Hi, next project: a wire-free robotic lawn mower for home gardens. We'd build it for one of the big garden-tool brands, 30,000 a year. Their customers don't want to bury a boundary wire, so it finds its way with the brand's own navigation set. That is a forward camera, a vision computer on an 80 x 92 mm board, and a 60 mm satellite antenna that can't have metal above it. The camera has to sit at least 180 mm above the ground. The brand reopens our contract every year, so keep bearings, shaft seals and ordinary fasteners to catalogue sizes that several firms can supply.

It should cut a swath of at least 190 mm. The owner sets the cutting height from the phone, from 25 mm or lower up to 60 mm or higher. It mows at up to 0.4 m/s for two hours on a charge, and copes with 20 degree slopes on dry grass. Keep it within 700 x 480 x 320 mm and 12 kg, so that one person can carry it. It charges by driving nose first onto the brand's existing dock, which gives 21 V at 3 A through two contacts 32 mm apart and 122 mm above the ground.

It lives outside all season and gets hosed down, so IP56. Children and pets will be around. It has to notice when it runs into something and survive that at full mowing speed. The blades must stop within two seconds when someone lifts it or hits the emergency stop. We'll have it tested to IEC 60335-2-107. Owners change blades themselves, from below, with one hand tool.

# The design

I start from the loads. At the 12 kg limit the mower weighs 118 N, and a 20 degree slope pulls it back with 118 x sin 20 = 40 N. On wheels of 120 mm radius that is 4.8 Nm, or 2.4 Nm a wheel if two are driven. My mass budget is 10.5 kg (103 N). At 0.4 m/s that carries 0.84 J into whatever it hits.

**Which end drives**

Two driven wheels steer by their difference in speed, and one caster completes the tripod. A second caster would resist tipping sideways better, but four wheels on a stiff body leave one hanging over a hollow, and that may be a driven one.

Driving at the rear would climb better. I estimate the centre of mass 93 mm behind the front axle and 140 mm high, with the caster touching down 362 mm behind the axle. Uphill at 20 degrees the front wheels then carry (269 cos 20 - 140 sin 20) / 362 = 57% of the weight and need a grip of 0.60. Rear drive, with the mass as close to its axle, would need about 0.41. I still drive the front. A 240 mm wheel meets edges before the 96 mm caster does, and docking is easier: the nose is about 174 mm ahead of the axle, so one degree of heading error moves it 3 mm, against 9 mm with the axle at the caster's place. Twenty-two rubber spikes on each wheel have to find the grip.

Each wheel has a 30 W brushless motor on a 150:1 planetary gearbox. 6,000 rpm becomes 40 rpm, or 0.50 m/s, with 4.5 Nm rated against the 2.4 needed. A 6901 bearing in the flange and the gearbox behind it carry the 12 mm shaft. The wheel's 38 N acts 37 mm outside that bearing, so the shaft bends with 1.4 Nm, about 8 MPa. Its 8 mm hexagon, which starts 21 mm inside the load, sees about 15 MPa, and 94 in shear at the drive's 9 Nm peak.

In reverse or under braking the drives' torque lifts the tail. Only 103 N x 93 mm = 9.6 Nm holds it down, about what both drives give when rated, so the controller ramps their 18 Nm peak.

**Cutting and its height**

A rigid steel bar 216 mm long, 18 wide and 2 thick stores about 12 J at 3,000 rpm and brings all of it to a stone. Three loose blades of 2.5 g on a smooth disc carry about 1 J each and swing back. They pivot 82 mm from the axis and reach 108, so the cut is 216 mm wide. Each blade turns on a shoulder screw with a 3 mm hexagon socket. A ribbed guard stands 5.8 mm above the disc. It is cut back at front and rear to let the grass in, and would let in a child's foot too, or a hand that comes in level with the blades. So 15 bars stand across each opening, at most 11 mm apart and down to the guard's lip.

To change the cutting height I could raise the body on its wheels, but then the dock's contacts and the camera would change height too. So only the cutter moves: its motor sits in a cup that slides on two 8 mm rods through 50 mm. A small gearmotor turns an M8 screw through 18 and 42 teeth: 340 rpm x 18/42 x 1.25 mm gives 3 mm/s. The thread's lead angle of 3.2 degrees is below its friction angle even when greased, so the height holds without a brake; under vibration that is to be tested. The screw pushes 26 mm beside the rods' plane, and the sleeves are only 24 mm long. I estimate 92 N at worst with grease, against 150 N rated, but more than the motor's rating if they run dry. The grease is part of the design. One sleeve is round and the other a slot, so shrinkage in the cup can't jam it. A rubber bellows closes the hole in the tub.

**One sealed box, with wet skins round it**

Sealing the outer body would mean sealing a moving button, three skins and the nose. Instead, battery and boards sit in a tub with a closed cover, and everything outside may get wet. One silicone ring 3.8 mm high is squeezed to 3.0 under 14 screws. Leads from outside plug into sealed sockets, except the antenna's, which passes through a sealing grommet. A membrane vent evens out the pressure. The battery stands at the back of the tub, where it helps to hold the caster down.

**Feeling a bump or a lift**

Separate bumper switches would each cover only one spot. I float the whole outer frame, nose and rails included, on four rubber posts, and read magnets on the docking liner with Hall sensors through the tub's floor. The posts give 4 N/mm each, but the bumper lies well below them, so the nose also rocks. I estimate 3.9 N/mm at the bumper. A stop from 0.4 m/s then peaks at the square root of 2 x 0.84 x 3,900, about 81 N. Two zigzag webs and two cheeks behind the nose carry that up to the posts. But it takes 81 / 3.9 = 21 mm at the bumper, and the frame has 10 back to the tub's corners. How much of the 21 arrives there, and the higher peak if they meet, must be worked out.

The front posts stand on shoulder screws that slide 6 mm, so lifting the nose moves the same magnets. Lifting the tail lets the caster's stem drop 4 mm away from its own switch. The stop button pulls a magnet from a two-channel switch, which opens the motors' relay without the processor.

**Materials and making**

At 30,000 a year the shells are injection moulded: ASA outside for sun, PC-ABS for tub and cover, glass-filled nylon for cup, disc and caster fork. At the tub's brackets for the front posts, the mould's halves shut past each other, so the edges lean 3.5 degrees there. The skins locate on one round socket and one slot each; their other sockets leave room for shrinkage. The motor flanges are die-cast aluminium with machined bores, the wheel hubs sintered stainless, and the blades stamped, hardened and ground.

**Supply and leads**

Mowing draws 45 W on average, so two hours take 90 Wh. Ten 18650 cells of 2.5 Ah would hold just that when new, and only 72 when worn to 80%. With cells of 3.5 Ah the pack has 18 V and 7 Ah: 10 x 3.6 x 3.5 = 126 Wh, still 101 when worn. Motor peaks add up to 2 x 3.4 + 9.8 + 0.4 = 17 A, above the relay's 16, so the controller limits the sum to 15. Two cells share that, so each is rated for 8 A. The cutter's leads coil above its motor and take up the 50 mm lift.

**Order of assembly**

Rods, cutter and lift go into the tub from above, and the drives from the sides. Main board, frame, liner and skirt follow, then battery, seal and cover. At that point the box can be leak tested, with caps over the vent and the opening where the bellows will go, before bonnet and panels hide it. Bellows, guard, disc and wheels come last, from outside, so blades and wheels can be serviced without breaking the seal.

**Check against the brief**

- Size: met, about 625 x 420 x 288 mm of 700 x 480 x 320.
- Mass: met at an estimated 10.5 kg of 12; to be weighed.
- Swath and height: met, 216 mm for 190, and 20 to 70 mm for 25 to 60. The phone's app for it isn't in the model.
- Speed: met, 0.50 m/s available for 0.4.
- Slope: torque met, 2.4 of 4.5 Nm a wheel; the grip of 0.60 is to be tested. Facing down 20 degrees, the caster keeps only about 11 N, so braking can lift the tail, from 11 x 0.362 / (10.5 x 0.14) = 2.7 m/s². The controller brakes and reverses at no more than half of that, which lengthens the stop from 0.4 m/s to about 59 mm.
- Two hours: to be tested. On paper 126 Wh / 45 W = 2.8 hours when new, and 101 / 45 = 2.2 when worn to 80%. Above 100 Wh, transport rules are stricter.
- Dock: met, contacts 32 mm apart and 122 high.
- Navigation set: met. The camera is about 208 mm up for 180, the 80 x 92 mm board fits, and only plastic covers the antenna.
- Catalogue parts: met for bearings (6901, 608, 625), shaft seals (12 x 20 x 5) and most fasteners. The blade screws are made to our own drawing. The front posts have room for only 7 mm of thread, and shoulder screws with so little may be specials, so ours are catalogue ones with 11 mm, cut to 7 before their nylon locking patch goes on.
- IP56 and IEC 60335-2-107: to be tested, the latter once the guard is changed. Heat in the closed box in full sun is still to be worked out.
- Blade stop: I estimate 0.0008 kg m² for the disc, so 0.0008 x 314 / 0.25 Nm = 1 s of the two allowed; to be tested. If the controller fails, the disc only coasts, so it needs a brake that works alone.
- Blade change: met, one 3 mm key.
- Collision: to be tested.

Some weak spots there stay open. An unbraked blow on a corner can push the arch's edge against the spikes, so the arch needs more room. The tail senses less than the nose, an estimated 1.4 mm of magnet travel under 50 N; softer rear posts have to be tried. Anything lower than the bumper strip, whose edge is 60 mm up, meets a wheel, the guard or the skirt and is felt only through the accelerometer and the wheel currents. Unless they prove enough, the strip has to reach lower. The worst, with children about: a finger still fits between the guard's bars and can touch a blade 11 mm in, so for hands the need is missed. A closer or deeper grille has to be worked out against the grass that it keeps out, and the model doesn't have it. The bars' spacing needs testing for feet too, and may cost some cut in tall grass. They can't stop a hand from below, or a child's toes that slide in under them, since at the highest cut the guard's lip is 63 mm up and the blades are only 7 mm higher. There the need is missed for feet too: the lip must reach lower or the blades sit further in, for which the swath has 26 mm to spare. A label and the manual must also tell owners to keep children and pets off the lawn while it mows. The cutter also sways on its rods at an estimated 30 to 40 Hz, which the disc crosses on its way to 50, so a balance limit or stiffer rods must be worked out.

Bars, pack, cut screws and braking limit must all be tried before the mower's release.

design.py (build123d, millimetres) builds the pieces and their assembly, and ends with product, the parts list, where each made piece names the folder of its shop programs. Its other words: bodies: what moves as one, the first standing still; joins: how the copies of a body hold; joints: a tree, each at 0 in the pose drawn; holds_by: the pair that keeps a setting, or hand, or load; lifted: off the floor for this move; stops: copies that meet at the end of a range; couples: gears, screws, belts and cables; rolls: how it runs on the floor; springs: their two ends; cables: drawn only; order: each copy with the way it comes from, and how far; show: about six seconds of the product at work; along: threaded on before the wire is fixed; slings: cloth or cord fast to two bodies; yearly: how many are made in a year; spec: the ratings, loads, sizes and flows of such a product; drives: what moves each axis; unit: two parts of one bought reducer or screw. Part 1 of 4:

FILE: design.py
"""Wire-free robotic lawn mower: two driven front wheels, a rear caster, a lifted cutting disc and a camera pod."""

import math
from functools import cache

from build123d import *

# The origin lies on the floor under the drive axle; x runs to the rear. Outlines are (u, v, corner radius).


def polar(radius, angle, u=0.0, v=0.0):
    return u + radius * math.cos(math.radians(angle)), v + radius * math.sin(math.radians(angle))


def sides(places):
    """Each place on the left and on the right."""
    return [(x, side * y, *rest) for x, y, *rest in places for side in (-1, 1)]


WALL, TRIM_WALL, HEAVY_WALL = 3, 2.5, 3.5
DRAFT, SHUT_OFF = 1.5, 3.5  # of walls, and of edges on which a mould's halves shut
INSIDE_R, ROOT_R = HEAVY_WALL / 2, 1  # in the corners between heavy walls; between lighter ones, and at the roots of ribs and bosses
SEAM, LAND_R = 0.6, 0.4  # between two skins; on an edge that would run out to a feather
SHUT_LINE = (1, 0.6)  # a seam within one moulding: width, depth

# Frame: rings of the nose, rails and flanks from the rim up, each from the front's middle to the tail's
FRAME_RINGS = [
    [(-180, 0, 40), (-178, 75, 40), (-167, 145, 40), (-151, 197, 40), (-18, 202, 40), (38, 202, 40), (80, 201, 40), (124, 198, 40), (200, 186, 40), (252, 166, 40), (417, 77, 40), (436, 0, 40)],
    [(-179, 0, 90), (-177, 75, 90), (-166, 145, 90), (-150, 196, 90), (-18, 201, 90), (38, 201, 90), (80, 200, 110), (124, 196, 150), (200, 183, 184), (251, 163, 188), (413, 74, 195), (432, 0, 195)],
    [(-174, 0, 97), (-172, 75, 97), (-162, 145, 97), (-146, 194, 97), (-18, 200, 110), (38, 200, 110), (80, 199, 140), (124, 195, 180), (200, 182, 196), (250, 161, 198), (389, 82, 204), (406, 0, 204)],
    [(-173, 0, 156), (-171, 75, 156), (-160, 145, 154), (-144, 193, 150), (-18, 199, 170), (38, 199, 170), (80, 198, 190), (124, 194, 205), (200, 181, 214), (250, 160, 216), (388, 81, 222), (405, 0, 222)],
    [(-112, 0, 246), (-110, 75, 246), (-101, 145, 245), (-90, 191, 236), (-18, 194, 255), (36, 194, 269), (80, 194, 252), (124, 193, 227), (200, 180, 231), (250, 159, 236), (387, 80, 238), (404, 0, 238)],
    [(-66, 0, 262), (-66, 60, 262), (-66, 120, 258), (-62, 148, 257), (-18, 150, 272), (40, 150, 284), (84, 150, 272), (134, 150, 248), (196, 140, 252), (236, 125, 256), (350, 60, 258), (365, 0, 258)],
    [(-20, 0, 300), (-20, 20, 300), (-18, 40, 300), (-10, 55, 300), (10, 60, 300), (45, 62, 300), (85, 62, 300), (130, 60, 300), (180, 55, 300), (210, 45, 300), (250, 25, 300), (260, 0, 300)],
]
FRAME_BLENDS = [40, 40, 40, 20, 25, 22, 25, 10, 25, 20, 30, 30], [0, 3, 3, 14, 7, 5, 0]
LEDGE = [(-200, 146), (-162, 154, 30), (-141, 155, 4), (-133, 170, 4), (-124, 170, 4), (-99, 211, 60), (-83, 230, 30), (-45, 244, 200), (15, 258, 200), (48, 264, 60), (85, 254, 100),
         (126, 235, 40), (204, 229, 6), (220, 211, 6), (290, 213.5, 200), (345, 213.5, 100), (460, 226)]
VALLEY = [(-220, 159), (118, 159, 60), (146, 161, 40), (204, 180, 20), (214, 240), (470, 240)]
OPENING = [(-143.5, 109, 3), (-129, 112, 4), (-129, 157, 6), (20, 157, 30), (122, 160, 30), (184, 164, 3), (189, 177.5, 3), (226, 167.5, 20), (295, 117, 10), (302.5, 62, 10),
           (333, 62, 10), (345, 86, 5), (381, 66, 15), (392, 25, 15)]
ARCH = [(-135.5, 30), (-133, 68), (-133, 118, 150), (-130, 147, 100), (-114.5, 185, 200), (-87, 229, 30), (-27, 244, 300), (30, 255, 50), (75, 228, 150), (108, 194, 80), (125, 160, 60), (131, 30)]  # its front edge leans at the foot
FRAME_RIM = [(-220, 57), (-100, 57), (100, 137), (240, 152, 200), (470, 177)]
SLOT_W, SLOT_H, SLOT_Z, SLOT_R = 112, 41, 122, 9
GROOVE = [(120, 97), (215, 97), (215, 114), (133, 114, 5)]
RIB_X, RIB_PITCH, RIB_W, RIB_LEAN, RIB_Z, RIBS = 136, 18, 9, 11, (143, 182), 6
SLOT_MOUTH = (11, 4, 2)  # the chamfer round the slot: across, up, deep
GROOVE_DEPTH, RIB_DEPTH = 2.3, 1.6
NOSE_SEAM, FLANK_SEAM = [(-190, 148), (-125, 148)], [(105, 184), (236, 185.5)]
BUMPER_Z, BUMPER_END, BUMPER_T, BUMPER_GROOVES = (60, 87), -138, 6, (-5.5, 0, 5.5)
STUD_D, STUD_BARB = 6, 0.5
FRONT_STUDS, REAR_STUDS = [(y, 73.5) for y in (-140, -70, 0, 70, 140)], [(y, 183) for y in (-45, 0, 45)]
WING_STUDS = [(162, 170), (133, 175), (103, 178)]
REAR_BUMPER, REAR_BUMPER_T = [(236, 185, 2), (247, 153, 2), (470, 176), (470, 196)], 6
REAR_POCKET = [(272, 163, 3), (393, 172, 3), (393, 185, 3), (265, 180, 3)]
# Behind the nose, a zigzag web and a cheek under each rail carry a blow from the bumper up to the posts
WEB_T, WEB_Z, WEB_DRAFT = 2.8, (80, 170), 0.5
LUG_STOP_X, LUG_STOP_Y, LUG_STOP_TOP = -145.5, (59.5, 79), 155
NOSE_WEB = [(-180, LUG_STOP_Y[1]), (LUG_STOP_X, LUG_STOP_Y[1]), (-169, 110), (-132, 135), (-166, 164)]
CHEEK_Y, CHEEK_TOP = 161, 200
CHEEK = [(-170, WEB_Z[0]), (-140, WEB_Z[0]), (-130, 140, 100), (-104, CHEEK_TOP), (-170, CHEEK_TOP)]
TAIL_LENS = [(322, 204.5), (470, 211), (470, 220), (316, 211.5)]

# Hood: sections of the body between the rails from the nose to the tail, each from the crown down one side
SEAT_X, SEAT_Z, SEAT_LEAN = -134, 158, 28
SEAT = Plane((SEAT_X, 0, SEAT_Z), (0, -1, 0), Vector(-1, 0, 0).rotate(Axis.Y, SEAT_LEAN))
HOOD_FRONT = [[(0, 62), (50, 62), (70, 61), (82, 56), (86, 40), (88, -8)], [(0, 80), (78, 78), (104, 75), (128, 68), (141, 52), (147, -16)]]
HOOD_RINGS = [
    [(-48, 0, 245), (-48, 80, 243), (-48, 108, 239), (-48, 130, 234), (-48, 149, 226), (-48, 154, 142)],
    [(25, 0, 265), (25, 80, 263), (25, 108, 258), (25, 132, 252), (25, 151, 245), (25, 155, 142)],
    [(92, 0, 275), (92, 78, 273), (92, 106, 270), (92, 132, 262), (92, 152, 252), (92, 156, 142)],
    [(140, 0, 276), (140, 76, 275), (140, 101, 272), (146, 132, 250), (144, 158, 240), (144, 162, 142)],
    [(200, 0, 276), (200, 72, 275), (200, 97, 273), (200, 140, 246), (202, 174, 237), (202, 179, 142)],
    [(255, 0, 276), (255, 64, 275), (255, 90, 274), (255, 130, 249), (251, 158, 238), (251, 163, 142)],
    [(300, 0, 274), (300, 48, 273), (298, 66, 272), (312, 100, 253), (318, 120, 240), (320, 125, 142)],
    [(402, 0, 244), (398, 25, 244), (395, 45, 244), (390, 64, 242), (386, 80, 238), (389, 85, 142)],
    [(406, 0, 222), (406, 10, 222), (406, 20, 220), (406, 27, 212), (406, 30, 198), (406, 32, 150)],
]
HOOD_BLENDS = [35, 14, 7, 12, 7, 6], [0, 9, 30, 32, 26, 22, 22, 20, 16, 10, 0]
SPINE = [(-160, 108), (-124, 104, 20), (-102, 86, 30), (0, 84, 400), (95, 79, 400), (200, 72, 400), (300, 54, 400), (430, 42)]
PANEL_RIM = [(-170, 177), (-118, 177, 6), (-72, 214, 30), (-20, 231, 100), (62, 246, 60), (126, 239.5, 40), (207.5, 232, 6), (223, 213.5, 6), (290, 215.5, 200), (345, 215.5, 100), (460, 228)]
PANEL_SEAMS = (-52, 95)
PANEL_LAND = (1, 60)  # its width, and how far it runs up the front
BONNET_RIM = [(-170, 157), (-100, 157), (0, 200), (345, 215.5), (460, 228)]
LID = [(-92, 60, 8), (92, 60, 26)]
SCOOP = [(-112, 226), (-60, 232, 100), (-10, 247, 6), (16, 263), (16, 300), (-112, 300)]
SCOOP_HALF = 42
DECK, DECK_TOP = [(143, 62, 22), (227, 62, 22)], 285
STOP_X, STOP_L, STOP_W, STOP_TOP, STOP_TRAVEL = 266, 43, 54, 287.5, 4
STOP_FLOOR, PLINTH_TOP = 264, 278.5
STOP_POSTS, STOP_POST_D, STOP_GUIDE, STOP_GUIDE_Z = 17, 6.7, (7.1, 10.6), (252, 278)
STOP_SPRING, STOP_DRAINS, YOKE_W = dict(wire=0.9, outer=13.2, coils=5, free=27), 13, 12

# Camera pod: outlines on its seat, and on the seam between hood and face
FACE = Plane((-145, 0, 210), (0, -1, 0), Vector(-1, 0, 0).rotate(Axis.Y, -13))
POD_PLATE = [(78, 1, 8), (62, 85, 8)]
POD_FOOT = [(66, 5), (64, 52), (53, 84)]
POD_FACE, FACE_T = [(57, -44, 13), (54, 14, 20), (41, 42, 6)], 7
SNOUT_W, SNOUT_H, SNOUT_R, SNOUT_TIP, SNOUT_TILT, SURROUND_W = 89, 41, 17, 15.5, 7, 2.4
WINDOW_W, WINDOW_H, WINDOW_T, WINDOW_AT = 62, 31, 2, 11
LIGHT_W, LIGHT_H, LIGHT_V = 58, 10, 32
WINDOW_GATE, LIGHT_GATE, GATE_RELIEF = 5, 3, 0.9  # the widths of the panes' gates, and the room that their seats leave them at either end
GRILLE_SLOTS, GRILLE_PITCH, GRILLE_W, GRILLE_H, GRILLE_V = 11, 7.5, 3.6, 12, -32.5
SPEAKER_L, POD_DRAIN, CAMERA_GASKET = 38, (-128, 0, 3), ((54, 25), (48, 19), 2)

# Skirt: rings from the rim up through the waist, and the side guards that bulge from it
SKIRT_RINGS = [
    [(60, 0, 36), (60, 152, 36), (150, 184, 36), (205, 173, 36), (273, 144, 36), (414, 71, 36), (428, 0, 36)],
    [(62, 0, 92), (62, 150, 92), (150, 182, 92), (205, 171, 90), (272, 141, 86), (412, 69, 96), (426, 0, 96)],
    [(64, 0, 118), (64, 146, 118), (150, 177, 118), (203, 165, 118), (260, 136, 118), (386, 63, 118), (401, 0, 118)],
    [(62, 0, 180), (62, 153, 180), (150, 184, 180), (203, 173, 180), (252, 151, 180), (394, 70, 180), (409, 0, 180)],
]
SKIRT_BLENDS = [20, 10, 25, 25, 10, 28, 25], [0, 4, 5, 0]
SKIRT_RIM = [(40, 51), (272, 49, 300), (470, 67)]
SKIRT_TOP = [(40, 140), (240, 158, 200), (470, 183)]
SKIRT_DECK = 120
SKIRT_FRONT = [(0, 0), (103.5, 0), (107, 55), (126, 102), (127.2, SKIRT_DECK), (128, 300), (0, 300)]  # under the deck it leans all the way
SIDE_RINGS = [
    [(110, 150, 40), (111, 167, 40), (134, 200, 40), (224, 178, 40), (238, 150, 40)],
    [(112, 150, 86), (113, 166, 86), (135, 197, 86), (211, 178, 88), (224, 150, 88)],
    [(120, 152, 96), (121, 164, 96), (139, 188, 96), (206, 173, 96), (216, 152, 96)],
]
SIDE_BLENDS = [5, 5, 12, 6, 5], [0, 4, 0]
INSERT_Z, INSERT_X = (62, 82), (120, 202)

# Drive wheel: z runs outward from its inner face
WHEEL_R, BAND_R, RIM_R, WHEEL_W, WHEEL_Y = 120, 111, 107, 32, 172
AXLE_Z = WHEEL_R
SPIKES, SPIKE_ROOT, SPIKE_TIP, SPIKE_LEAN = 11, 10, 5, 4
STAR_PHASE, RIGHT_PHASE = 92, -6
ARMS, COVER_R, COVER_Z, STAR_Z, STAR_T = 5, 105.5, 32.5, 36, 2
STAR_OUT = [(63, -27, 5), (101, -24, 17), (101, 24, 17), (63, 27, 5)]
STAR_IN = [(47, -15.5, 1), (92, -15.5, 11), (92, 15.5, 11), (47, 15.5, 1), (41, 29.8, 48)]
DISH_R, DISH_Z, ARM_POCKET, POCKET_Z = 36, 35, (51, 90, 27), 33.5
DISH_STEP = (30, 0.6)  # radius, depth
STAR_GATE, GATE_POCKET = (56, 180 / ARMS), (6.5, 0.7)  # radius and angle of the gate on the star's back; the pocket that takes its scar: across, deep
CHEVRONS, CHEVRON_W, CHEVRON_R = (7, 15), 4, 101
BARBS = (65, 81)  # from the cover's middle, across the slides' pull

# Thread-forming screws: thread, pilot, clearance hole, boss
BIG, MID, SMALL = (4.2, 3.4, 4.6, 9), (3.5, 2.8, 3.9, 8), (2.9, 2.3, 3.2, 6.5)
BOSS_DRAFT, PIN_DRAFT, LEAD_IN = 0.75, 0.6, 0.4
SEAT_PLAY, CRUSH = 0.15, 0.35  # a moulded bearing seat over its size, and its ribs under it

# Tub and sealed cover
TUB_PLAN = [(-94, 105, 14), (-66, 134, 14), (175, 134, 30), (250, 88, 30), (284, 50, 20)]
FLOOR_Z, RIM_Z, FLANGE_W = 90, 180, 15
SHELF_Z, SHELF_END, SHELF_HALF = 133, -34, 64  # a recess under the front, into which the liner reaches
SEAL_AT, SEAL_W, SEAL_H, SEAL_SEAT, SEAL_RIB = 0.6, 2.8, 3.8, 3, 1.8
COVER_FOOT, LOW_ROOF, HIGH_ROOF, ROOF_STEP = RIM_Z + SEAL_SEAT, 208, 238, 14
COVER_SCREWS = sides([(-103.5, 62), (-87, 126), (-46, 143.5), (48, 143.5), (135, 143.5), (222, 116.5), (282, 66.5)])
SKIRT_EARS = [(165, 156, 90), (252, 113, 58), (307, 26, 0)]  # place, and the way out of the wall
SKIRT_SCREWS = sides([(x, y) for x, y, _ in SKIRT_EARS])
COVER_DOWELS, DOWEL_D = sides([(92, 143.5)]), 4
# Bonnet and panels stand on pegs on the closed roof. Their screws lie outside the seal: through both flanges at the nose, and in towers at the tail
SKIN_TOWER, SKIN_PEG = 15, (4.2, 5.2)  # the peg's tip and root
SKIN_SOCKET, SKIN_SLOT = (5.4, 6.6, 10), (6, 5)  # the close and the wide hole for a peg, and their boss; length and width of the slots for the screws
LOW_SEAT, HIGH_SEAT = LOW_ROOF + SKIN_TOWER, HIGH_ROOF + SKIN_TOWER
BONNET_PEGS, PANEL_PEGS = [(100, 58, HIGH_SEAT), (-40, 68, LOW_SEAT), (266, 48, HIGH_SEAT)], [(90, 108, HIGH_SEAT), (-36, 104, LOW_SEAT), (228, 82, HIGH_SEAT)]
BONNET_SCREWS, PANEL_SCREWS = [(-103.5, 78, COVER_FOOT + WALL), (306, 46, HIGH_ROOF)], [(-103.5, 100, COVER_FOOT + WALL), (284, 103, HIGH_ROOF)]
NOSE_SCREWS, SKIN_SCREWS = (sides(pair) for pair in zip(BONNET_SCREWS, PANEL_SCREWS))
SKIN_PEGS, TOWER_WAYS = sides(BONNET_PEGS + PANEL_PEGS), (10, 45)  # the way from the wall to each tower at the tail
POST_D, POST_H, POST_THREAD, POST_HOLE, TAB_Z = 20, 30, 8, 6.6, 167
CORNER, CORNER_TURN, BRACKET_OUT, BRACKET_W = (-80, 119.5), 136, 34.5, 24.5
FRONT_POST, REAR_POST = polar(BRACKET_OUT, CORNER_TURN, *CORNER), (319, 76)
POSTS = sides([(*FRONT_POST, TAB_Z - POST_H), (*REAR_POST, RIM_Z)])
# The front posts stand on shoulder screws that slide in the tub, so that the frame rises by NOSE_RISE before it lifts the mower
NOSE_PIN, NOSE_PIN_HEAD, NOSE_RISE = (8, 20), (13, 5.5), 6
RIB_T, FLOOR_RIBS, FLOOR_RIB_H, ROOF_RIBS, ROOF_RIB_H = 2.2, (0, -38, 38, -60, 60, -90, 90, -120, 120), 18, ((70, 95), (50, 130, 190)), 14
GROMMET_D, GROMMET_BORE = 13, 9
SOCKET_H, SHELF_WAY, REAR_WAY = 8, (-62, 0, SHELF_Z), (-12, 160)
POD_WAY, TAIL_WAY, ANTENNA_WAY, VENT = (50, -8, HIGH_ROOF), (232, -40, HIGH_ROOF), (120, 25, HIGH_ROOF), (40, -60, HIGH_ROOF)

# Battery, behind the cutter so that it holds the caster down
PACK, PACK_X, PACK_PAD, PAD_SEAT = (42, 100, 70), 248, (36, 30, 3), 2
PACK_Z = FLOOR_Z + HEAVY_WALL + PAD_SEAT
PACK_SOCKET_X, PACK_SOCKETS = -14, [(-5.5, 6, 11, 7), (6.5, 5, 8, 6)]  # power and data: y, length, width, height
CRADLE_PLAY, CRADLE_H, STRAP_W, STRAP_RIB, STRAP_SCREWS = 0.4, 24, 16, 6, sides([(PACK_X, 63)])

# Wheel drives: z runs outward from the pad on the tub
PAD_Y, PAD_D, PAD_SCREWS = 146, 51, sides([(-27, 20), (27, 20)])
GEARBOX_D, GEARBOX_L, MOTOR_L, GEARBOX_PCD, PILOT_D, PILOT_L, DRIVE_RATIO = 42, 52, 60, 36, 25, 2, 150
FLANGE_T, FLANGE_NOSE, FLANGE_STOCK = 4, 15, 0.5
SHAFT_D, SHAFT_COLLAR, SHAFT_HEX, SHAFT_LEAD = 12, 14, 8, (0.3, 1)
HUB_AT, HUB_L, HUB_T, HUB_D, HUB_BOSS, HUB_PCD, HUB_PLAY = 21, 13, 5, 52, 22, 38, 0.06
WHEEL_SEAT, WHEEL_RINGS, WHEEL_RIB_H, PUSH_HOLES = 4, (33, 70), 20, (86, 10)
BEARINGS = {"6901": (12, 24, 6), "608": (8, 22, 7), "625": (5, 16, 5)}
LIP_SEAL, FLANGE_RING, SCREW_RING = (12, 20, 5), (44, 2), (4, 1)

CUT_X, CUT_HEIGHTS = 125, (20, 70)
LIFT = CUT_HEIGHTS[1] - CUT_HEIGHTS[0]
BLADES, BLADE_AT, BLADE_L, BLADE_W, BLADE_T, BLADE_EYE, BLADE_HOLE, BLADE_BEVEL = 3, 82, 35, 18, 0.61, 9, 6.3, 18
SHOULDER_D, SHOULDER_L, BLADE_HEAD, BLADE_THREAD = 6, 1.2, (9.6, 2.6), 6
BLADE_NUT, BLADE_RELIEF, BLADE_BOSS = (6.4, 5, 8, 1), 1.2, 12  # body and flange: across, high
DISC_R, DISC_Z, DISC_H, DISC_PCD = 94, CUT_HEIGHTS[0] + SHOULDER_L, 6, 28
DISC_HUB = dict(pilot=12, pilot_l=2.5, flange=38, flange_t=5, boss=18, top=12, bore=8, grub=8.5)
GUARD_R, GUARD_Z, GUARD_LIP, GUARD_SPAN, GUARD_EYE = 118, 33, 13, 72, 24.5
GUARD_RIBS, GUARD_RIB_H, GUARD_RING = 16, 3.4, 110
GUARD_BARS, BAR_PITCH = 15, 6.45  # across the front, and again across the rear; degrees
GUARD_BAR = [(GUARD_R - 6.5, GUARD_Z + 1), (GUARD_R - 3, GUARD_Z + 1), (GUARD_R, GUARD_Z - 6), (GUARD_R + 2, GUARD_LIP), (GUARD_R - 3, GUARD_LIP)]
CUP_R, CUP_Z, CUP_TOP, CUP_DRAFT, CUP_SCREW_R, EAR_R, EAR_Z = 36, GUARD_Z + TRIM_WALL, 152, 0.6, 30.5, 52, 134
CUTTER_D, CUTTER_L, CUTTER_PCD = 51, 68, 36
DOME_R, DOME_Z, DOME_EYE, BOOT_SCREW_R = 65, 119, 39.5, 56.5
BOOT_IN, BOOT_OUT, BOOT_WALL, BOOT_FOLDS, BOOT_FLANGE, BOOT_SEAT = 40.5, 47.5, 1.2, 5, 1.5, 1.6
BEAD_R, BEAD_W, BEAD_H, RING_SKIRT = 52, 1.8, 0.6, 8
COLLAR_Z, COLLAR_L, COLLAR_T, CLAMP_W, CLAMP_T = CUP_Z + 4, 9, 2, 7, 0.6

# Lift
RODS, SLEEVE_TOP, SLEEVE_BORE, SLEEVE_SLOT = sides([polar(EAR_R, 60)]), CUP_TOP + 6, 8.2, 9.4
BUTTRESS, BUTTRESS_CORE, BUTTRESS_Z = [(27, 23), (54, 6)], [(37.5, 4), (35.5, 13, 1), (44.5, 7.5, 1)], EAR_Z + 1  # half outlines, from the cup's axis toward a rod
ROD_D, ROD_SOCKET, ROD_Z, BRIDGE_Z, LEG_R, LEG_ANGLES = 8, (8.1, 9), 124, 210, 56, (25, 155, 205, 335)
LEAD_D, LEAD_PITCH, LEAD_NECK, LEAD_JOURNAL, LEAD_FLAT, LEAD_TOP = 8, 1.25, 6.2, 5, 4.4, 226
ROD_L, THREAD_LEAD, CENTRE_D, END_FLOAT = 90, (LEAD_D - LEAD_NECK) / 2, 2, 0.4
NUT_FLATS, NUT_L, NUT_TOP, NUT_FLOAT, THREAD_START = 13, 6.8, CUP_TOP - WALL, 0.4, EAR_Z - 2
MODULE, WHEEL_TEETH, PINION_TEETH, GEAR_Z, GEAR_T, BACKLASH = 1, 42, 18, 216.5, 7, 0.25
PINION_T, GEAR_LIP = 5.4, 1.2
LIFT_MOTOR_X = EAR_R + MODULE * (WHEEL_TEETH + PINION_TEETH) / 2
LIFT_MOTOR, LIFT_MOTOR_HOLES, HEIGHT_MAGNET, HEIGHT_MAGNET_TOP = (25, 62), 8.5, -45, CUP_TOP + 5
CLIP_ON, CLIP_BORE, CLIP_ARM = Plane((-20, -42, 219), (-1, -0.6, 0), (0, 0, 1)), 8, 9

# Caster, about its swivel; only the wheel shows
CASTER_X, TRAIL, CASTER_R, CASTER_HALF, CASTER_HOLE_R, CASTER_DROP = 340, 22, 48, 20, 29, 4
FORK_TOP, FORK_IN, FORK_LEG, FORK_BOSS, FORK_DRAFT = 103, 21, 3.5, 114.5, 1
STEM_D, STEM_Z, STEM_TOP, STEM_KNURL, TOWER_TOP, BUSH = 10, 101.5, 162, 13, 150, (14, 6, 19, 2)
DECK_RIBS, DECK_DRAINS, BUSH_SCREW = (185, 208, 268, 293, 366), sides([(197, 142), (340, 62), (379, 26)]), -13.5
AXLE_GROOVE, STEM_GROOVE = (7, 1), (8, 1.1)  # for DIN 6799 clips
AXLE_D, AXLE_HALF, AXLE_HEAD = 8, 25.7, (12, 2.5)

# Docking liner and its contacts
LINER_BACK, LINER_TAB, LINER_TAB_Z, WEDGE = -112, (-157, 68), 136, (-150, 12, 28)
LINER_LUG_Z, LINER_LUG_Y = 102, (51, 63.5)
CONTACT_Y, CONTACT_W, CONTACT_T, CONTACT_RUNS, CONTACT_BENDS, CONTACT_R = 43, 10, 0.46, (14, 26, 6), (48, -62), 1.5
TAB_W, TAB_L, TAB_R, TAB_NECK = 4.8, 9.5, 1, 1  # takes a push-on terminal 4.8 x 0.5, DIN 46244
TAB_Y = CONTACT_Y + CONTACT_RUNS[0] / 2 + TAB_NECK + TAB_R + CONTACT_T / 2
BUMP_MAGNET, BUMP_MAGNET_AT = (10, 5), (-66, 24, SHELF_Z - NOSE_RISE - 1)  # the middle of its top

# Boards and what hangs on them
BOARD_T, MAIN_Z, MAIN_X, MAIN_BOARD = 1.6, 152, 5, (106, 180)
MAIN_SCREWS = [(MAIN_X + x, y) for x in (-45, 41) for y in (-80, 0, 80)]
PLUGS = {"battery": (-44, 14), "pack data": (-46, 29), "charge": (-44, -56), "left bump": (-46, -36), "right bump": (-46, 46), "vision": (-27, 83), "keypad": (-29, -83), "rain": (-27, -73),
         "left motor": (28.5, -65), "left halls": (28, -85), "right motor": (28.5, 64), "right halls": (28, 85), "cutter": (46, -20), "cutter halls": (47, -45), "caster": (47, -63),
         "height": (47, 20), "lift": (47, 42), "stop": (47, 63)}
HALL_BOARD, HALL_HOLES, HALL_SENSORS, HALL_PLUG = (22, 44), 17, (-6, 4), (4, 0)
BUMP_BOARDS, BUMP_Z, HEIGHT_BOARD_Z = sides([(BUMP_MAGNET_AT[0], BUMP_MAGNET_AT[1] - HALL_SENSORS[0])]), SHELF_Z + 7, 216
HALL_SWITCH, SWITCH_EARS, SWITCH_EAR_T, SWITCH_GAP = (14, 16, 7), 18, 2, 2
VISION, VISION_X, VISION_Z, VISION_SCREWS = (80, 92), -42, 196, sides([(-34, 39), (34, 39)])
VISION_SOCKETS, VISION_SOCKET_H = {"camera": (-10, 12), "light": (4, 6), "speaker": (-23, 6), "antenna": (17, 6), "main": (28, 10)}, 5  # along its rear edge: y, width
ANTENNA_X, ANTENNA, ANTENNA_EARS = 183, (60, 18), 38
KEYPAD_ON = Plane((351, 0, 259), (0, -1, 0), Vector(0, 0, 1).rotate(Axis.Y, 16.4))
KEYPAD, RAIN = (12, 0, 52, 56), (-28, 0, 14, 34)
CAMERA_WAY = (-111, 0, 24, 92)
CAMERA_SCREWS, CAMERA_W, POD_TONGUE = [(-37, -6), (37, -6)], -2, [(50.2, -39, 12), (50.2, 14, 18), (39.5, 39, 2)]
CAMERA_FRONT = WINDOW_AT - CAMERA_W - 0.7 * CAMERA_GASKET[2]


# ---------------------------------------------------------------- outlines and bodies

def outline(points, grow=0.0):
    """A closed face through (u, v) or (u, v, corner radius), larger all round by grow."""
    corners = [Vector(p[0], p[1]) for p in points]
    hand = math.copysign(1, sum(a.cross(b).Z for a, b in zip(corners, corners[1:] + corners[:1])))
    runs = []
    for k, corner in enumerate(corners):
        come, go = (corner - corners[k - 1]).normalized(), (corners[(k + 1) % len(corners)] - corner).normalized()
        turn = math.atan2(come.cross(go).Z, come.dot(go))
        out = (come + go).normalized().cross(Vector(0, 0, hand))
        corner += out * (grow / math.cos(turn / 2))
        radius = max(points[k][2] + grow * math.copysign(1, turn * hand), 0.3) if len(points[k]) > 2 else 0
        reach = radius * math.tan(abs(turn) / 2)
        crest = corner + (go - come).normalized() * (radius / math.cos(turn / 2) - radius) if reach > 1e-3 else None
        runs.append((corner - come * reach, crest, corner + go * reach) if crest is not None else (corner, None, corner))
    edges = []
    for (start, crest, end), following in zip(runs, runs[1:] + runs[:1]):
        edges += [Edge.make_three_point_arc(start, crest, end)] if crest is not None else []
        edges.append(Edge.make_line(end, following[0]))
    return Face(Wire(edges if hand > 0 else [e.reversed() for e in edges[::-1]]))


def both(half):
    """A half outline and its mirror image about v = 0."""
    return [*half, *((p[0], -p[1], *p[2:]) for p in half[::-1])]


def across(half):
    """A half outline and its mirror image about u = 0."""
    return [*half, *((-p[0], *p[1:]) for p in half[::-1])]


def oblong(u, v, length, width, radius):
    return [(u + a * length / 2, v + b * width / 2, radius) for a, b in ((-1, -1), (1, -1), (1, 1), (-1, 1))]


def around(points, count):
    """The points of one sector, repeated about the origin."""
    return [(*polar(math.hypot(*p[:2]), math.degrees(math.atan2(p[1], p[0])) + k * 360 / count), *p[2:]) for k in range(count) for p in points]


def tan(degrees):
    return math.tan(math.radians(degrees))


def drafted(points, start, end, draft=DRAFT, grow=0.0, on=Plane.XY):
    """An outline carried from start to end along the plane's normal, narrowing by the draft on the way."""
    ends = [on.offset(start) * outline(points, grow), on.offset(end) * outline(points, grow - abs(end - start) * tan(draft))]
    return Solid.make_loft([face.outer_wire() for face in ends], ruled=True)


def beside(points, y0=-260, y1=260, grow=0.0):
    """A side view's outline, carried across the mower."""
    return drafted(points, -y0, -y1, 0, grow, Plane.XZ)


def under(line, grow=0.0):
    """All that lies under a line of the side view."""
    return beside([*line, (line[-1][0], 0), (line[0][0], 0)], grow=grow)


def peg(u, v, d, start, end, draft=0.0, on=Plane.XY):
    """A boss or a core pin: d across at start, narrowing by the draft toward end."""
    foot, length = Plane(on.from_local_coords((u, v, start)), on.x_dir, on.z_dir * (end - start)), abs(end - start)
    return Solid.make_cone(d / 2, d / 2 - length * tan(draft), length, foot) if draft else Solid.make_cylinder(d / 2, length, foot)


def block(x0, x1, y0, y1, z0, z1):
    return Solid.make_box(abs(x1 - x0), abs(y1 - y0), abs(z1 - z0), Plane((min(x0, x1), min(y0, y1), min(z0, z1))))


def rounded(solid, way, radius):
    """The solid with a fillet round its end that lies furthest that way."""
    return solid.fillet(radius, solid.faces().sort_by(Axis((0, 0, 0), way))[-1].edges())


def profile(points):
    """A half section (radius, z) to revolve about z."""
    return Plane.XZ * outline(points)


def eased(points, blends, closed):
    """Each corner of a run of points with the two points where its blend begins and ends."""
    out = []
    for k, corner in enumerate(points):
        if not closed and k in (0, len(points) - 1):
            out.append(corner)
            continue
        ends = [corner + (points[j] - corner) * min(blends[k] / (points[j] - corner).length, 0.9 * blends[k] / (blends[k] + blends[j])) for j in (k - 1, (k + 1) % len(points))]
        out += [ends[0], corner, ends[1]]
    return out


def sculpted(rings, blends, inset=0.0, half=True):
    """A faceted body through rings of corners, with every edge blended. The first and last ring are flat.
    blends: for each corner of a ring, and for each ring. half: the rings are mirrored about y = 0. inset: the same body, so much smaller."""
    round_ring, along = blends
    if half:
        mirrored = [k for k, corner in enumerate(rings[0]) if abs(corner[1]) > 1e-6][::-1]
        round_ring = [*round_ring, *(round_ring[k] for k in mirrored)]
        rings = [[*ring, *((ring[k][0], -ring[k][1], ring[k][2]) for k in mirrored)] for ring in rings]
    rows = [eased([Vector(*corner) for corner in ring], round_ring, True) for ring in rings]
    net = [list(row) for row in zip(*(eased(list(column), along, False) for column in zip(*rows)))]
    high, wide = len(net), len(net[0])
    areas = [sum((a.cross(b) for a, b in zip(row, row[1:] + row[:1])), Vector()).normalized() for row in (net[0], net[-1])]
    hand = math.copysign(1, areas[0].dot(sum(net[-1], Vector()) - sum(net[0], Vector())))
    normals = [[(net[i][(j + 1) % wide] - net[i + 1][j]).cross(net[i + 1][(j + 1) % wide] - net[i][j]).normalized() * hand for j in range(wide)] for i in range(high - 1)]
    ends = {0: (net[0][0], areas[0] * hand), high - 1: (net[-1][0], areas[1] * -hand)}
    for i in range(high):
        for j in range(wide):
            near = [normals[a][b] for a in (i - 1, i) for b in (j - 1, j) if 0 <= a < high - 1]
            mean = sum(near, Vector()) / len(near)
            net[i][j] -= mean * (inset / mean.dot(mean))
            if i in ends:
                origin, inward = ends[i]
                net[i][j] += inward * (inset - (net[i][j] - origin).dot(inward))
    round_spans = [span for k in range(0, wide, 3) for span in ((k, k + 1, k + 2), (k + 2, (k + 3) % wide))]
    long_spans = [(0, 1), *(span for k in range(1, high - 1, 3) for span in ((k, k + 1, k + 2), (k + 2, k + 3)))]
    faces = [Face.make_bezier_surface([[net[i][j] for j in columns] for i in lines]) for lines in long_spans for columns in round_spans]
    faces += [Face(Wire([Edge.make_bezier(*(row[j] for j in columns)) for columns in round_spans])) for row in (net[0], net[-1])]
    return Solid(Shell(faces))


# ---------------------------------------------------------------- the outer skin

@cache
def frame_dome(inset):
    return sculpted(FRAME_RINGS, FRAME_BLENDS, inset)


@cache
def frame_valley(inset):
    walls, floor = drafted(both(VALLEY), 140, 320, -2, inset), under(LEDGE, -inset)
    valley = walls - floor
    return valley.fillet(WALL / 2, new_edges(walls, floor, combined=valley).filter_by_position(Axis.X, LEDGE[0][0] + 1, LEDGE[-1][0] - 5))


@cache
def frame_body(inset):
    """Nose, rails and flanks: the dome less the valley in which the hood lies."""
    return frame_dome(inset) - frame_valley(inset)


def frame_hollow():
    """The frame's inside, rounded where dome and valley meet."""
    hollow = frame_body(HEAVY_WALL)
    return hollow.fillet(INSIDE_R, new_edges(frame_dome(HEAVY_WALL), frame_valley(HEAVY_WALL), combined=hollow))


def frame_rim(grow=0.0):
    """What is cut away under the frame: its lower edge and both wheel arches."""
    return [under(FRAME_RIM, grow), beside(ARCH, 176, 250, grow), beside(ARCH, -250, -176, grow)]


@cache
def hood_body(inset):
    front = [[tuple(SEAT.from_local_coords((-u, v, 0))) for u, v in ring] for ring in HOOD_FRONT]
    return sculpted(front + HOOD_RINGS, HOOD_BLENDS, inset)


@cache
def bonnet_body(inset):
    """The hood with the scoop behind the pod, the antenna deck and the stop button's plinth."""
    scoop = beside(SCOOP, grow=inset) & drafted(both([(-130, SCOOP_HALF), (30, SCOOP_HALF)]), 226, 290, -18, inset)
    deck = sculpted([[(x + way * step, y - step, z) for (x, y, _), way in zip(DECK, (1, -1))] for z, step in ((262, -12), (DECK_TOP - 1, 7), (DECK_TOP, 22))], ([22, 22], [0, 4, 0]), inset)
    plinth = drafted(oblong(STOP_X, 0, STOP_L + 28, STOP_W + 28, 24), 262 - inset, PLINTH_TOP - inset, 28, -inset * 0.6)
    well = drafted(oblong(STOP_X, 0, STOP_L + 1, STOP_W + 1, 10.5), STOP_FLOOR - inset, 300, -DRAFT, inset)
    hood = hood_body(inset) - scoop
    body = hood + deck + plinth
    return body.fillet(WALL / 2 + inset, new_edges(hood, deck, plinth, combined=body)) - well


@cache
def side_guard(inset):
    return sculpted(SIDE_RINGS, SIDE_BLENDS, inset, half=False)


@cache
def skirt_waist(inset):
    return sculpted(SKIRT_RINGS, SKIRT_BLENDS, inset)


@cache
def skirt_body(inset):
    return skirt_waist(inset) + side_guard(inset) + side_guard(inset).mirror(Plane.XZ)


@cache
def pod_body(inset):
    """The pod's hood, on its seat; it runs past the seat and the face."""
    foot = [SEAT.from_local_coords((-u, v, -4)) for u, v in POD_FOOT]
    seam = [FACE.from_local_coords((-u, v, 0)) for u, v, _ in POD_FACE]
    ridge = [seam[0] + (foot[0] - seam[0]) * 0.4, seam[1] + (foot[1] - seam[1]) * 0.4, seam[2] + Vector(16, 2, 1)]
    past = [corner + (corner - behind) * (4 / (corner - behind).dot(FACE.z_dir)) for corner, behind in zip(seam, ridge)]
    rings = [[tuple(SEAT.to_local_coords(corner).rotate(Axis.Z, -90)) for corner in ring] for ring in (foot, ridge, past)]
    return sculpted(rings, ([13, 8, 6], [0, 8, 0]), inset).rotate(Axis.Z, 90)


def skin_height(body, x, y):
    return max(point.Z for point, _ in body.find_intersection_points(Axis((x, y, 0), (0, 0, 1))))


def slot(x, y, length, width, start, end, draft=0.0):
    """A core pin for a slot along x."""
    with BuildSketch(Plane.XY.offset(start), mode=Mode.PRIVATE) as section:
        with Locations((x, y)):
            SlotOverall(length, width)
    return extrude(section.sketch, end - start, taper=draft, mode=Mode.PRIVATE)


def hang_bosses(places, body, d, bore, length=None):
    """Bosses that hang from a skin down to (x, y, z), cored to the wall; with a length, their holes are slots."""
    add([peg(x, y, d, z, z + 50, -BOSS_DRAFT) & body(1) for x, y, z in places])
    for x, y, z in places:
        floor = min(skin_height(body(1), x + way * (length or bore) / 2, y) for way in (-1, 1)) - 2
        add(slot(x, y, length, bore, z, floor, PIN_DRAFT) if length else peg(x, y, bore, z, floor, PIN_DRAFT), mode=Mode.SUBTRACT)


def hang_sockets(places, body):
    """A skin's bosses on the cover's pegs. The first locates it, the second is a slot that clocks it, and the others leave their pegs 0.7 all round for shrinkage."""
    close, wide, boss = SKIN_SOCKET
    hang_bosses(places[:1], body, boss, close)
    hang_bosses(places[1:2], body, boss, close, wide)
    hang_bosses(places[2:], body, boss, wide)


def add_rooted(solids, radius=ROOT_R):
    """Ribs or bosses that stand in a wall, with a fillet round their roots."""
    add(solids)
    fillet(edges(Select.NEW), radius)


def stand_bosses(places, root, top, size, depth=None, on=Plane.XY):
    """Screw bosses from a wall at root to their seat at top."""
    add([peg(u, v, size[3], top, root, -BOSS_DRAFT, on) for u, v in places])
    add([peg(u, v, size[1], top, top + math.copysign(depth, root - top) if depth else root, PIN_DRAFT, on) for u, v in places], mode=Mode.SUBTRACT)


def stand_pillars(places, floor, top):
    """Tall pillars, cored from under the floor up to a web below the screw."""
    add([peg(x, y, 9, top, floor + 1, -1.2) for x, y in places])
    add([peg(x, y, 5.2, top - 12, floor - 1, -1.2) for x, y in places] + [peg(x, y, SMALL[1], top, top - 9.5, PIN_DRAFT) for x, y in places], mode=Mode.SUBTRACT)


def gusset(on, side, thickness=WALL):
    """An upright rib of that side view along the plane's x, thinner toward its lower edge."""
    reach, heights = max(abs(u) for u, _ in side), [z for _, z in side]
    return drafted(oblong(0, 0, 2 * reach + 10, thickness, 0.9), max(heights), min(heights), 0.7, on=on) & on * beside(side, -5, 5)


def bearing_seat(x, y, d, mouth, floor, on=Plane.XY):
    """A moulded seat with six ribs, which the bearing crushes."""
    add(peg(x, y, d + SEAT_PLAY, floor, mouth, -PIN_DRAFT, on), mode=Mode.SUBTRACT)
    add([peg(*polar((d - CRUSH) / 2 + 0.8, 30 + 60 * k, x, y), 1.6, floor, mouth + math.copysign(2 * LEAD_IN, floor - mouth), PIN_DRAFT, on) for k in range(6)])


def stud_holes():
    d = STUD_D + 0.2
    wings = [peg(side * y, z, d, 450, 200, on=Plane.YZ) - frame_dome(HEAVY_WALL + 1) for y, z in WING_STUDS for side in (-1, 1)]
    return [peg(y, z, d, -195, -150, on=Plane.YZ) for y, z in FRONT_STUDS], [peg(y, z, d, 450, 402, on=Plane.YZ) for y, z in REAR_STUDS] + wings


def wing_studs():
    """On the right wing of the rear bumper: studs that point forward through the slanting flank and hook behind it. Half a barb keeps the foremost from backing out."""
    studs = []
    for y, z in WING_STUDS:
        inner = max(point.X for point, _ in frame_dome(HEAVY_WALL).find_intersection_points(Axis((0, y, z), (1, 0, 0)))) - 0.3
        studs += [peg(y, z, STUD_D, inner + 20, inner - 8, 0.5, Plane.YZ) & frame_dome(-1), peg(y, z, STUD_D - 0.5, inner - 8, inner - 12, 15, Plane.YZ)]
        if (y, z) == WING_STUDS[0]:
            studs.append(peg(y, z, STUD_D + 0.2 + 2 * STUD_BARB, inner, inner - 4, 15, Plane.YZ) & block(0, 450, 0, y, 0, 300))
    return studs


def dock_slot(grow=0.0):
    return drafted(oblong(0, SLOT_Z, SLOT_W, SLOT_H, SLOT_R), -190, -160, 0, grow, Plane.YZ)


def barbed_studs(places, way):
    """Studs of a rubber bumper, which pass through the frame's wall along way and snap behind it."""
    studs = []
    for y, z in places:
        outer, inner = [min((point.X for point, _ in frame_dome(inset).find_intersection_points(Axis((0, y + math.copysign(aside, y), z), (1, 0, 0)))), key=lambda x: x * way)
                        for inset, aside in ((0, 0), (HEAVY_WALL, STUD_D / 2 + STUD_BARB))]
        studs += [peg(y, z, STUD_D, outer - 2 * way, inner + 0.15 * way, on=Plane.YZ), peg(y, z, STUD_D + 0.2 + 2 * STUD_BARB, inner + 0.15 * way, inner + 4 * way, 20, Plane.YZ)]
    return studs


def front_tab(side):
    x, y = FRONT_POST
    return [(-131, side * (y - 10)), (x + 9.5, side * (y - 10), 9), (x + 9.5, side * (y + 10), 9), (-131, side * (y + 10))]


def nose_webs():
    """On the right, under the ledge: the zigzag web, the stop for the liner's lug, and the cheek that carries the rail's inner wall down the nose."""
    (foot, top), (inner, outer) = WEB_Z, LUG_STOP_Y
    ends = [Wire.make_polygon([(*corner, z) for corner in NOSE_WEB], close=False).offset_2d(WEB_T / 2 - (top - z) * tan(WEB_DRAFT)) for z in WEB_Z]
    stop = drafted(oblong(LUG_STOP_X, (inner + outer) / 2, HEAVY_WALL, outer - inner, 1), LUG_STOP_TOP, foot, WEB_DRAFT)
    cheek = drafted(oblong(CHEEK[1][0], CHEEK_Y, 90, HEAVY_WALL, 1), CHEEK_TOP, foot, WEB_DRAFT) & beside(CHEEK)
    return [web & frame_body(1) for web in (Solid.make_loft(ends, ruled=True), stop, cheek)]


@cache
def make_frame():
    wide, high, deep = SLOT_MOUTH
    mouth = [Plane.YZ.offset(x) * outline(oblong(0, SLOT_Z, SLOT_W + 2 * wide * f, SLOT_H + 2 * high * f, SLOT_R + high * f)) for x, f in ((-175.5, 1.8), (-170, 0.1))]
    with BuildPart() as frame:
        add(frame_body(0))
        add(frame_hollow(), mode=Mode.SUBTRACT)
        add([copy for web in nose_webs() for copy in (web, web.mirror(Plane.XZ))])
        add([*frame_rim(), drafted(both(OPENING), 300, 140, 0)], mode=Mode.SUBTRACT)
        # docking slot, the grooves at the nose's corners and the ribs of the flanks
        add([dock_slot(), Solid.make_loft([face.outer_wire() for face in mouth], ruled=True) - frame_dome(deep)], mode=Mode.SUBTRACT)
        groove = drafted(GROOVE, -175, -115, 1.5, 0.6, Plane.YZ) - frame_dome(GROOVE_DEPTH)
        add([groove, groove.mirror(Plane.XZ)], mode=Mode.SUBTRACT)
        low, top = RIB_Z
        for k in range(RIBS):
            x, rise = RIB_X + k * RIB_PITCH, k * 2
            rib = beside([(x, low + rise), (x + RIB_W, low + rise + 1), (x + RIB_W - RIB_LEAN, top + k / 2), (x - RIB_LEAN, top + k / 2)]) - frame_dome(RIB_DEPTH)
            add(rib, mode=Mode.SUBTRACT)
        # the seams across the nose and over the ribs
        width, depth = SHUT_LINE
        for line in (NOSE_SEAM, FLANK_SEAM):
            add(beside([*line, *((x, z + width) for x, z in line[::-1])]) - frame_dome(depth), mode=Mode.SUBTRACT)
        # tabs for the rubber posts, bosses for the liner and holes for the bumpers' studs
        for side in (-1, 1):
            extrude(Plane.XY.offset(TAB_Z) * outline(front_tab(side)), WALL)
            for aside in (-8.6, 8.6):
                root = Plane((-137, side * FRONT_POST[1] + aside, 0))
                add(gusset(root, [(0, TAB_Z + 1), (24.5, TAB_Z + 1), (24.5, TAB_Z - 2), (11, TAB_Z - 10), (0, TAB_Z - 10)], RIB_T) & under(LEDGE, -1))
        add([peg(x, y, POST_HOLE, z + POST_H - 1, z + POST_H + 5) for x, y, z in POSTS], mode=Mode.SUBTRACT)
        hang_bosses([(x, y, LINER_TAB_Z) for x, y in sides([LINER_TAB])], frame_body, MID[3], MID[1])
        add([hole for row in stud_holes() for hole in row], mode=Mode.SUBTRACT)
    return frame.part


@cache
def make_bumper_strip():
    low, top = BUMPER_Z
    middle, half = (low + top) / 2, (top - low) / 2
    path = [(x - 0.5, y) for x, y, _ in FRAME_RINGS[1][:4]] + [(BUMPER_END, 197.5)]
    path = [Vector(x, -y) for x, y in path[:0:-1]] + [Vector(x, y) for x, y in path]
    section = [(-3, -half), (BUMPER_T - 3.5, -half), (BUMPER_T - 1, 3 - half), (BUMPER_T + 0.5, 0), (BUMPER_T - 1, half - 3), (BUMPER_T - 3.5, half), (-3, half)]
    rings = []
    for k, point in enumerate(path):
        out = ((point - path[max(k - 1, 0)]).normalized() if k else Vector()) + ((path[k + 1] - point).normalized() if k < len(path) - 1 else Vector())
        out, end = out.normalized().cross(Vector(0, 0, -1)), k in (0, len(path) - 1)
        rings.append([(*tuple(point + out * (u if u < 0 or not end else u * 0.45))[:2], middle + v * (0.8 if end else 1)) for u, v in section])
    with BuildPart() as strip:
        add(sculpted(rings, ([1, 1.5, 2.5, 5, 2.5, 1.5, 1], [0, 8, 30, 40, 40, 40, 30, 8, 0]), half=False))
        add(frame_dome(-0.05), mode=Mode.SUBTRACT)
        for z in BUMPER_GROOVES:
            add(block(-200, BUMPER_END - 4, -194, 194, middle + z - 0.9, middle + z + 0.9) - frame_dome(2.2 - BUMPER_T), mode=Mode.SUBTRACT)
        add(barbed_studs(FRONT_STUDS, 1))
    return strip.part


@cache
def make_rear_bumper():
    with BuildPart() as bumper:
        add(frame_dome(-REAR_BUMPER_T) & beside(REAR_BUMPER))
        add(frame_dome(-0.05), mode=Mode.SUBTRACT)
        add(beside(REAR_POCKET) - frame_dome(-2), mode=Mode.SUBTRACT)
        add(barbed_studs(REAR_STUDS, -1))
        add([copy for stud in wing_studs() for copy in (stud, stud.mirror(Plane.XZ))])
    return bumper.part


@cache
def make_tail_lens():
    with BuildPart() as lens:
        add(frame_dome(-1.7) & beside(TAIL_LENS))
        add(frame_dome(-0.05), mode=Mode.SUBTRACT)
    return lens.part


def spine(grow):
    """The bonnet's plan, which parts it from the side panels."""
    return drafted(both(SPINE), 300, 140, 0, grow)

@cache
def make_right_panel():
    with BuildPart() as panel:
        add(hood_body(0) & block(-200, 500, 10, 250, 160, 300))
        add([hood_body(HEAVY_WALL), under(PANEL_RIM), spine(SEAM / 2)], mode=Mode.SUBTRACT)
        # where the seam crosses the steep front, a land blunts its inner edge
        gap = SEAT.offset(PANEL_LAND[0] - HEAVY_WALL) * outline(oblong(0, 0, 300, 2 * PANEL_LAND[1], 1)) & spine(SEAM / 2)
        extrude(gap, 2 * PANEL_LAND[0], dir=-SEAT.z_dir, mode=Mode.SUBTRACT)
        width, depth = SHUT_LINE
        add([block(x - width / 2, x + width / 2, 10, 250, 200, 300) - hood_body(depth) for x in PANEL_SEAMS], mode=Mode.SUBTRACT)
        hang_sockets(PANEL_PEGS, hood_body)
        hang_bosses(PANEL_SCREWS, hood_body, BIG[3], BIG[1])
    return panel.part


@cache
def make_left_panel():
    with BuildPart() as panel:
        add(make_right_panel())
        mirror(about=Plane.XZ, mode=Mode.REPLACE)
    return panel.part


@cache
def make_bonnet():
    with BuildPart() as bonnet:
        add(bonnet_body(0) & spine(-SEAM / 2))
        add([bonnet_body(WALL), under(BONNET_RIM)], mode=Mode.SUBTRACT)
        add(drafted(both(LID), 300, 226, 0) - hood_body(1.2), mode=Mode.SUBTRACT)
        # seats of the keypad and the rain sensor, ways for their leads and for the camera, and the pod's drain
        for u, v, width, length in (KEYPAD, RAIN):
            add(drafted(oblong(u, v, width + 0.6, length + 0.6, 4), -1.2, 2, -18, on=KEYPAD_ON), mode=Mode.SUBTRACT)
            x, y, z = KEYPAD_ON.from_local_coords((u, v, 0))
            add(peg(x, y, 11, z - 8, z + 5), mode=Mode.SUBTRACT)
        add([drafted(oblong(*CAMERA_WAY, 3), 232, 165, 0), peg(*POD_DRAIN, 150, 180)], mode=Mode.SUBTRACT)
        # the stop button's two long guides, the bosses of its switch and the drains of its well
        (bore, sleeve), guides = STOP_GUIDE, sides([(STOP_X, STOP_POSTS)])
        add([peg(x, y, sleeve, end, STOP_FLOOR - WALL / 2, -BOSS_DRAFT) for x, y in guides for end in STOP_GUIDE_Z])
        add([peg(x, y, bore, *STOP_GUIDE_Z, -BOSS_DRAFT) for x, y in guides], mode=Mode.SUBTRACT)
        stand_bosses([(STOP_X + way * SWITCH_EARS, 0) for way in (-1, 1)], STOP_FLOOR, STOP_GUIDE_Z[0] + SWITCH_GAP + SWITCH_EAR_T, SMALL)
        add([peg(x + way * STOP_DRAINS, y, 5, STOP_FLOOR - WALL, STOP_FLOOR) for x, y in guides for way in (-1, 1)], mode=Mode.SUBTRACT)
        hang_sockets([*BONNET_PEGS, *((x, -y, z) for x, y, z in BONNET_PEGS)], bonnet_body)
        hang_bosses(sides(BONNET_SCREWS), bonnet_body, BIG[3], BIG[1])
    return bonnet.part


@cache
def make_stop_button():
    cap, foot, inside = oblong(0, 0, STOP_L, STOP_W, 10), STOP_FLOOR + STOP_TRAVEL, STOP_TOP - TRIM_WALL
    with BuildPart() as button:
        add(drafted(cap, foot, STOP_TOP))
        fillet(button.edges().group_by(Axis.Z)[-1], 3)
        add(rounded(drafted(cap, foot, inside, grow=-2), (0, 0, 1), ROOT_R), mode=Mode.SUBTRACT)
        # its guide posts, with stepped screw holes
        stand_bosses(sides([(0, STOP_POSTS)]), inside, STOP_GUIDE_Z[0], (*MID[:3], STOP_POST_D))
        add([peg(x, y, MID[2] + 0.2, STOP_GUIDE_Z[0], STOP_GUIDE_Z[0] + 11, PIN_DRAFT) for x, y in sides([(0, STOP_POSTS)])], mode=Mode.SUBTRACT)
    return button.part


@cache
def make_stop_yoke():
    """Screwed under the button's posts, it stops the button at the top and takes the magnet away from the switch; z = 0 is its top."""
    with BuildPart() as yoke:
        add([drafted(oblong(0, 0, YOKE_W, 2 * STOP_POSTS + YOKE_W, 5), 0, -WALL), peg(0, 0, 9.5, -WALL, -4.6, DRAFT)])
        add(peg(0, 0, 6.1, 0, -3), mode=Mode.SUBTRACT)
        with Locations(*sides([(0, STOP_POSTS)])):
            Hole(MID[2] / 2)
    return yoke.part


@cache
def make_stop_spring():
    # A coil of 0.6 N/mm that presses with 3.6 N at rest and 6 N down, drawn as its envelope
    length = STOP_TOP - TRIM_WALL - STOP_FLOOR
    with BuildPart() as spring:
        with BuildSketch():
            Circle(STOP_SPRING["outer"] / 2)
            Circle(STOP_SPRING["outer"] / 2 - STOP_SPRING["wire"], mode=Mode.SUBTRACT)
        extrude(amount=length)
    return spring.part


@cache
def make_pod_hood():
    with BuildPart() as hood:
        add(pod_body(0) & block(-100, 100, -20, 120, 0.5, 120))
        add(drafted(across(POD_PLATE), 0, 2, 25))
        fillet(hood.edges(Select.NEW), ROOT_R)
        # where the bonnet curves away under the flange, a lip follows it down and shuts the rain out
        lip = (drafted(across(POD_PLATE), 0, -8, 1) - drafted(across(POD_PLATE), 0, -8, -1, -TRIM_WALL)) & block(-100, 100, 68, 120, -10, 0)
        add(lip - SEAT.location.inverse() * bonnet_body(0.02))
        add(pod_body(TRIM_WALL), mode=Mode.SUBTRACT)
        seam = Plane(SEAT.location.inverse() * FACE.location)
        split(bisect_by=seam, keep=Keep.BOTTOM)
        # the seam meets the chin at a slant: its inner edge is blunted
        fillet(hood.faces().sort_by(Axis(seam.origin, seam.z_dir))[-1].inner_wires()[0].edges(), LAND_R)
    return hood.part


def snout_tip(offset=0.0):
    return Plane((0, 0, SNOUT_TIP), (1, 0, 0), Vector(0, 0, 1).rotate(Axis.X, -SNOUT_TILT)).offset(offset)


@cache
def make_pod_face():
    snout, floor = oblong(0, 0, SNOUT_W, SNOUT_H, SNOUT_R), WINDOW_AT + 1
    with BuildPart() as face:
        add(drafted(across(POD_FACE), 0, FACE_T, 15))
        add(drafted(snout, 0, -16, -20, on=snout_tip()) & block(-70, 70, -40, 40, FACE_T - 3, 30))
        add(drafted(across(POD_FACE), 0, FACE_T - TRIM_WALL, 15, -TRIM_WALL), mode=Mode.SUBTRACT)
        # the two tongues that locate it in the hood for welding
        tongue = drafted(across(POD_TONGUE), FACE_T - 2, -1.5, 1) - drafted(across(POD_TONGUE), FACE_T - 2, -1.5, -1, -1.4)
        add(tongue - drafted(oblong(0, 0, 2 * POD_TONGUE[0][0] - 17, 100, 1), -2, FACE_T, 2))
        add(drafted(snout, 0, -16, -20, -TRIM_WALL, snout_tip()) & block(-70, 70, -40, 40, FACE_T - TRIM_WALL - 0.5, floor - TRIM_WALL), mode=Mode.SUBTRACT)
        add(drafted(snout, 1, -9, 12, -SURROUND_W, snout_tip()) & block(-70, 70, -40, 40, floor, 30), mode=Mode.SUBTRACT)
        # seats and openings of the window and the light, and the grille
        for v, width, height, top, gate in ((0, WINDOW_W, WINDOW_H, floor, WINDOW_GATE), (LIGHT_V, LIGHT_W, LIGHT_H, FACE_T, LIGHT_GATE)):
            seat = outline(oblong(0, v, width, height, 2), 0.3) + outline(oblong(0, v, width + 2 * GATE_RELIEF, gate + 2 * GATE_RELIEF, 0.4))
            extrude(Plane.XY.offset(top - 1) * seat, 1.5, mode=Mode.SUBTRACT)
            extrude(Plane.XY.offset(top - 3) * outline(oblong(0, v, width - 6, height - 4, 1.5)), 3, mode=Mode.SUBTRACT)
        with BuildSketch(Plane.XY.offset(FACE_T - 3)):
            with Locations((0, GRILLE_V)), GridLocations(GRILLE_PITCH, 0, GRILLE_SLOTS, 1):
                RectangleRounded(GRILLE_W, GRILLE_H, 1)
        extrude(amount=3.5, mode=Mode.SUBTRACT)
        # the slots beside the speaker are shut behind
        blind = (GRILLE_SLOTS * GRILLE_PITCH - SPEAKER_L) / 2
        add([drafted(oblong(side * (SPEAKER_L + blind + 0.8) / 2, GRILLE_V, blind, GRILLE_H + 2.4, 1), FACE_T - TRIM_WALL, FACE_T - TRIM_WALL - 1.3) for side in (-1, 1)])
        stand_bosses(CAMERA_SCREWS, floor - TRIM_WALL, CAMERA_W, SMALL)
    return face.part


@cache
def make_surround():
    snout = oblong(0, 0, SNOUT_W, SNOUT_H, SNOUT_R)
    with BuildPart() as ring:
        add(drafted(snout, 0, 1.5, 8))
        add(drafted(snout, 0, 1.5, -8, -SURROUND_W), mode=Mode.SUBTRACT)
    return ring.part


def pane(width, height, thickness):
    with BuildPart() as clear:
        with BuildSketch():
            RectangleRounded(width, height, 2)
        extrude(amount=thickness, taper=2)
    return clear.part


@cache
def make_window():
    return pane(WINDOW_W, WINDOW_H, WINDOW_T)


@cache
def make_light_lens():
    return pane(LIGHT_W, LIGHT_H, 1.5)


@cache
def make_camera_gasket():
    """Between camera and window, squeezed by 0.6."""
    outside, inside, thickness = CAMERA_GASKET
    with BuildPart() as gasket:
        with BuildSketch():
            RectangleRounded(*outside, 2)
            RectangleRounded(*inside, 1.5, mode=Mode.SUBTRACT)
        extrude(amount=thickness)
    return gasket.part


def liner_pocket(inset):
    """The docking pocket with its wedge; inset grows it into the wall."""
    pocket = drafted(oblong(0, SLOT_Z, SLOT_W + 1, SLOT_H + 1, SLOT_R), -176, LINER_BACK - TRIM_WALL + inset, 1, inset, Plane.YZ)
    tip, half, high = WEDGE
    root = [Plane.YZ.offset(x) * outline(oblong(0, SLOT_Z, 2 * w, h, 3), -inset) for x, w, h in ((LINER_BACK + 2, half, high), (tip + inset, 4.5, high - 4))]
    return rounded(pocket - Solid.make_loft([face.outer_wire() for face in root], ruled=True), (1, 0, 0), TRIM_WALL / 2 + inset)


def magnet_arm(side):
    """A channel from the liner's back, open at the top, with the magnet on its floor against a rib."""
    (d, high), (x, y, top) = BUMP_MAGNET, BUMP_MAGNET_AT
    end, floor = x + d / 2 + 1, top - high
    arm = drafted(oblong(side * y, top - (high + 1.8) / 2, d + 3.6, high + 1.8, 0.5), end, LINER_BACK - 1, -0.5, on=Plane.YZ)
    channel = drafted(oblong(side * y, floor + high, d + 0.3, 2 * high + 0.1, 0.3), end, LINER_BACK - 1, 0.5, on=Plane.YZ)
    return arm - channel + drafted(oblong(side * y, floor + 1, 1.4, 3.6, 0.3), x - d / 2, LINER_BACK - 1, -0.5, on=Plane.YZ)
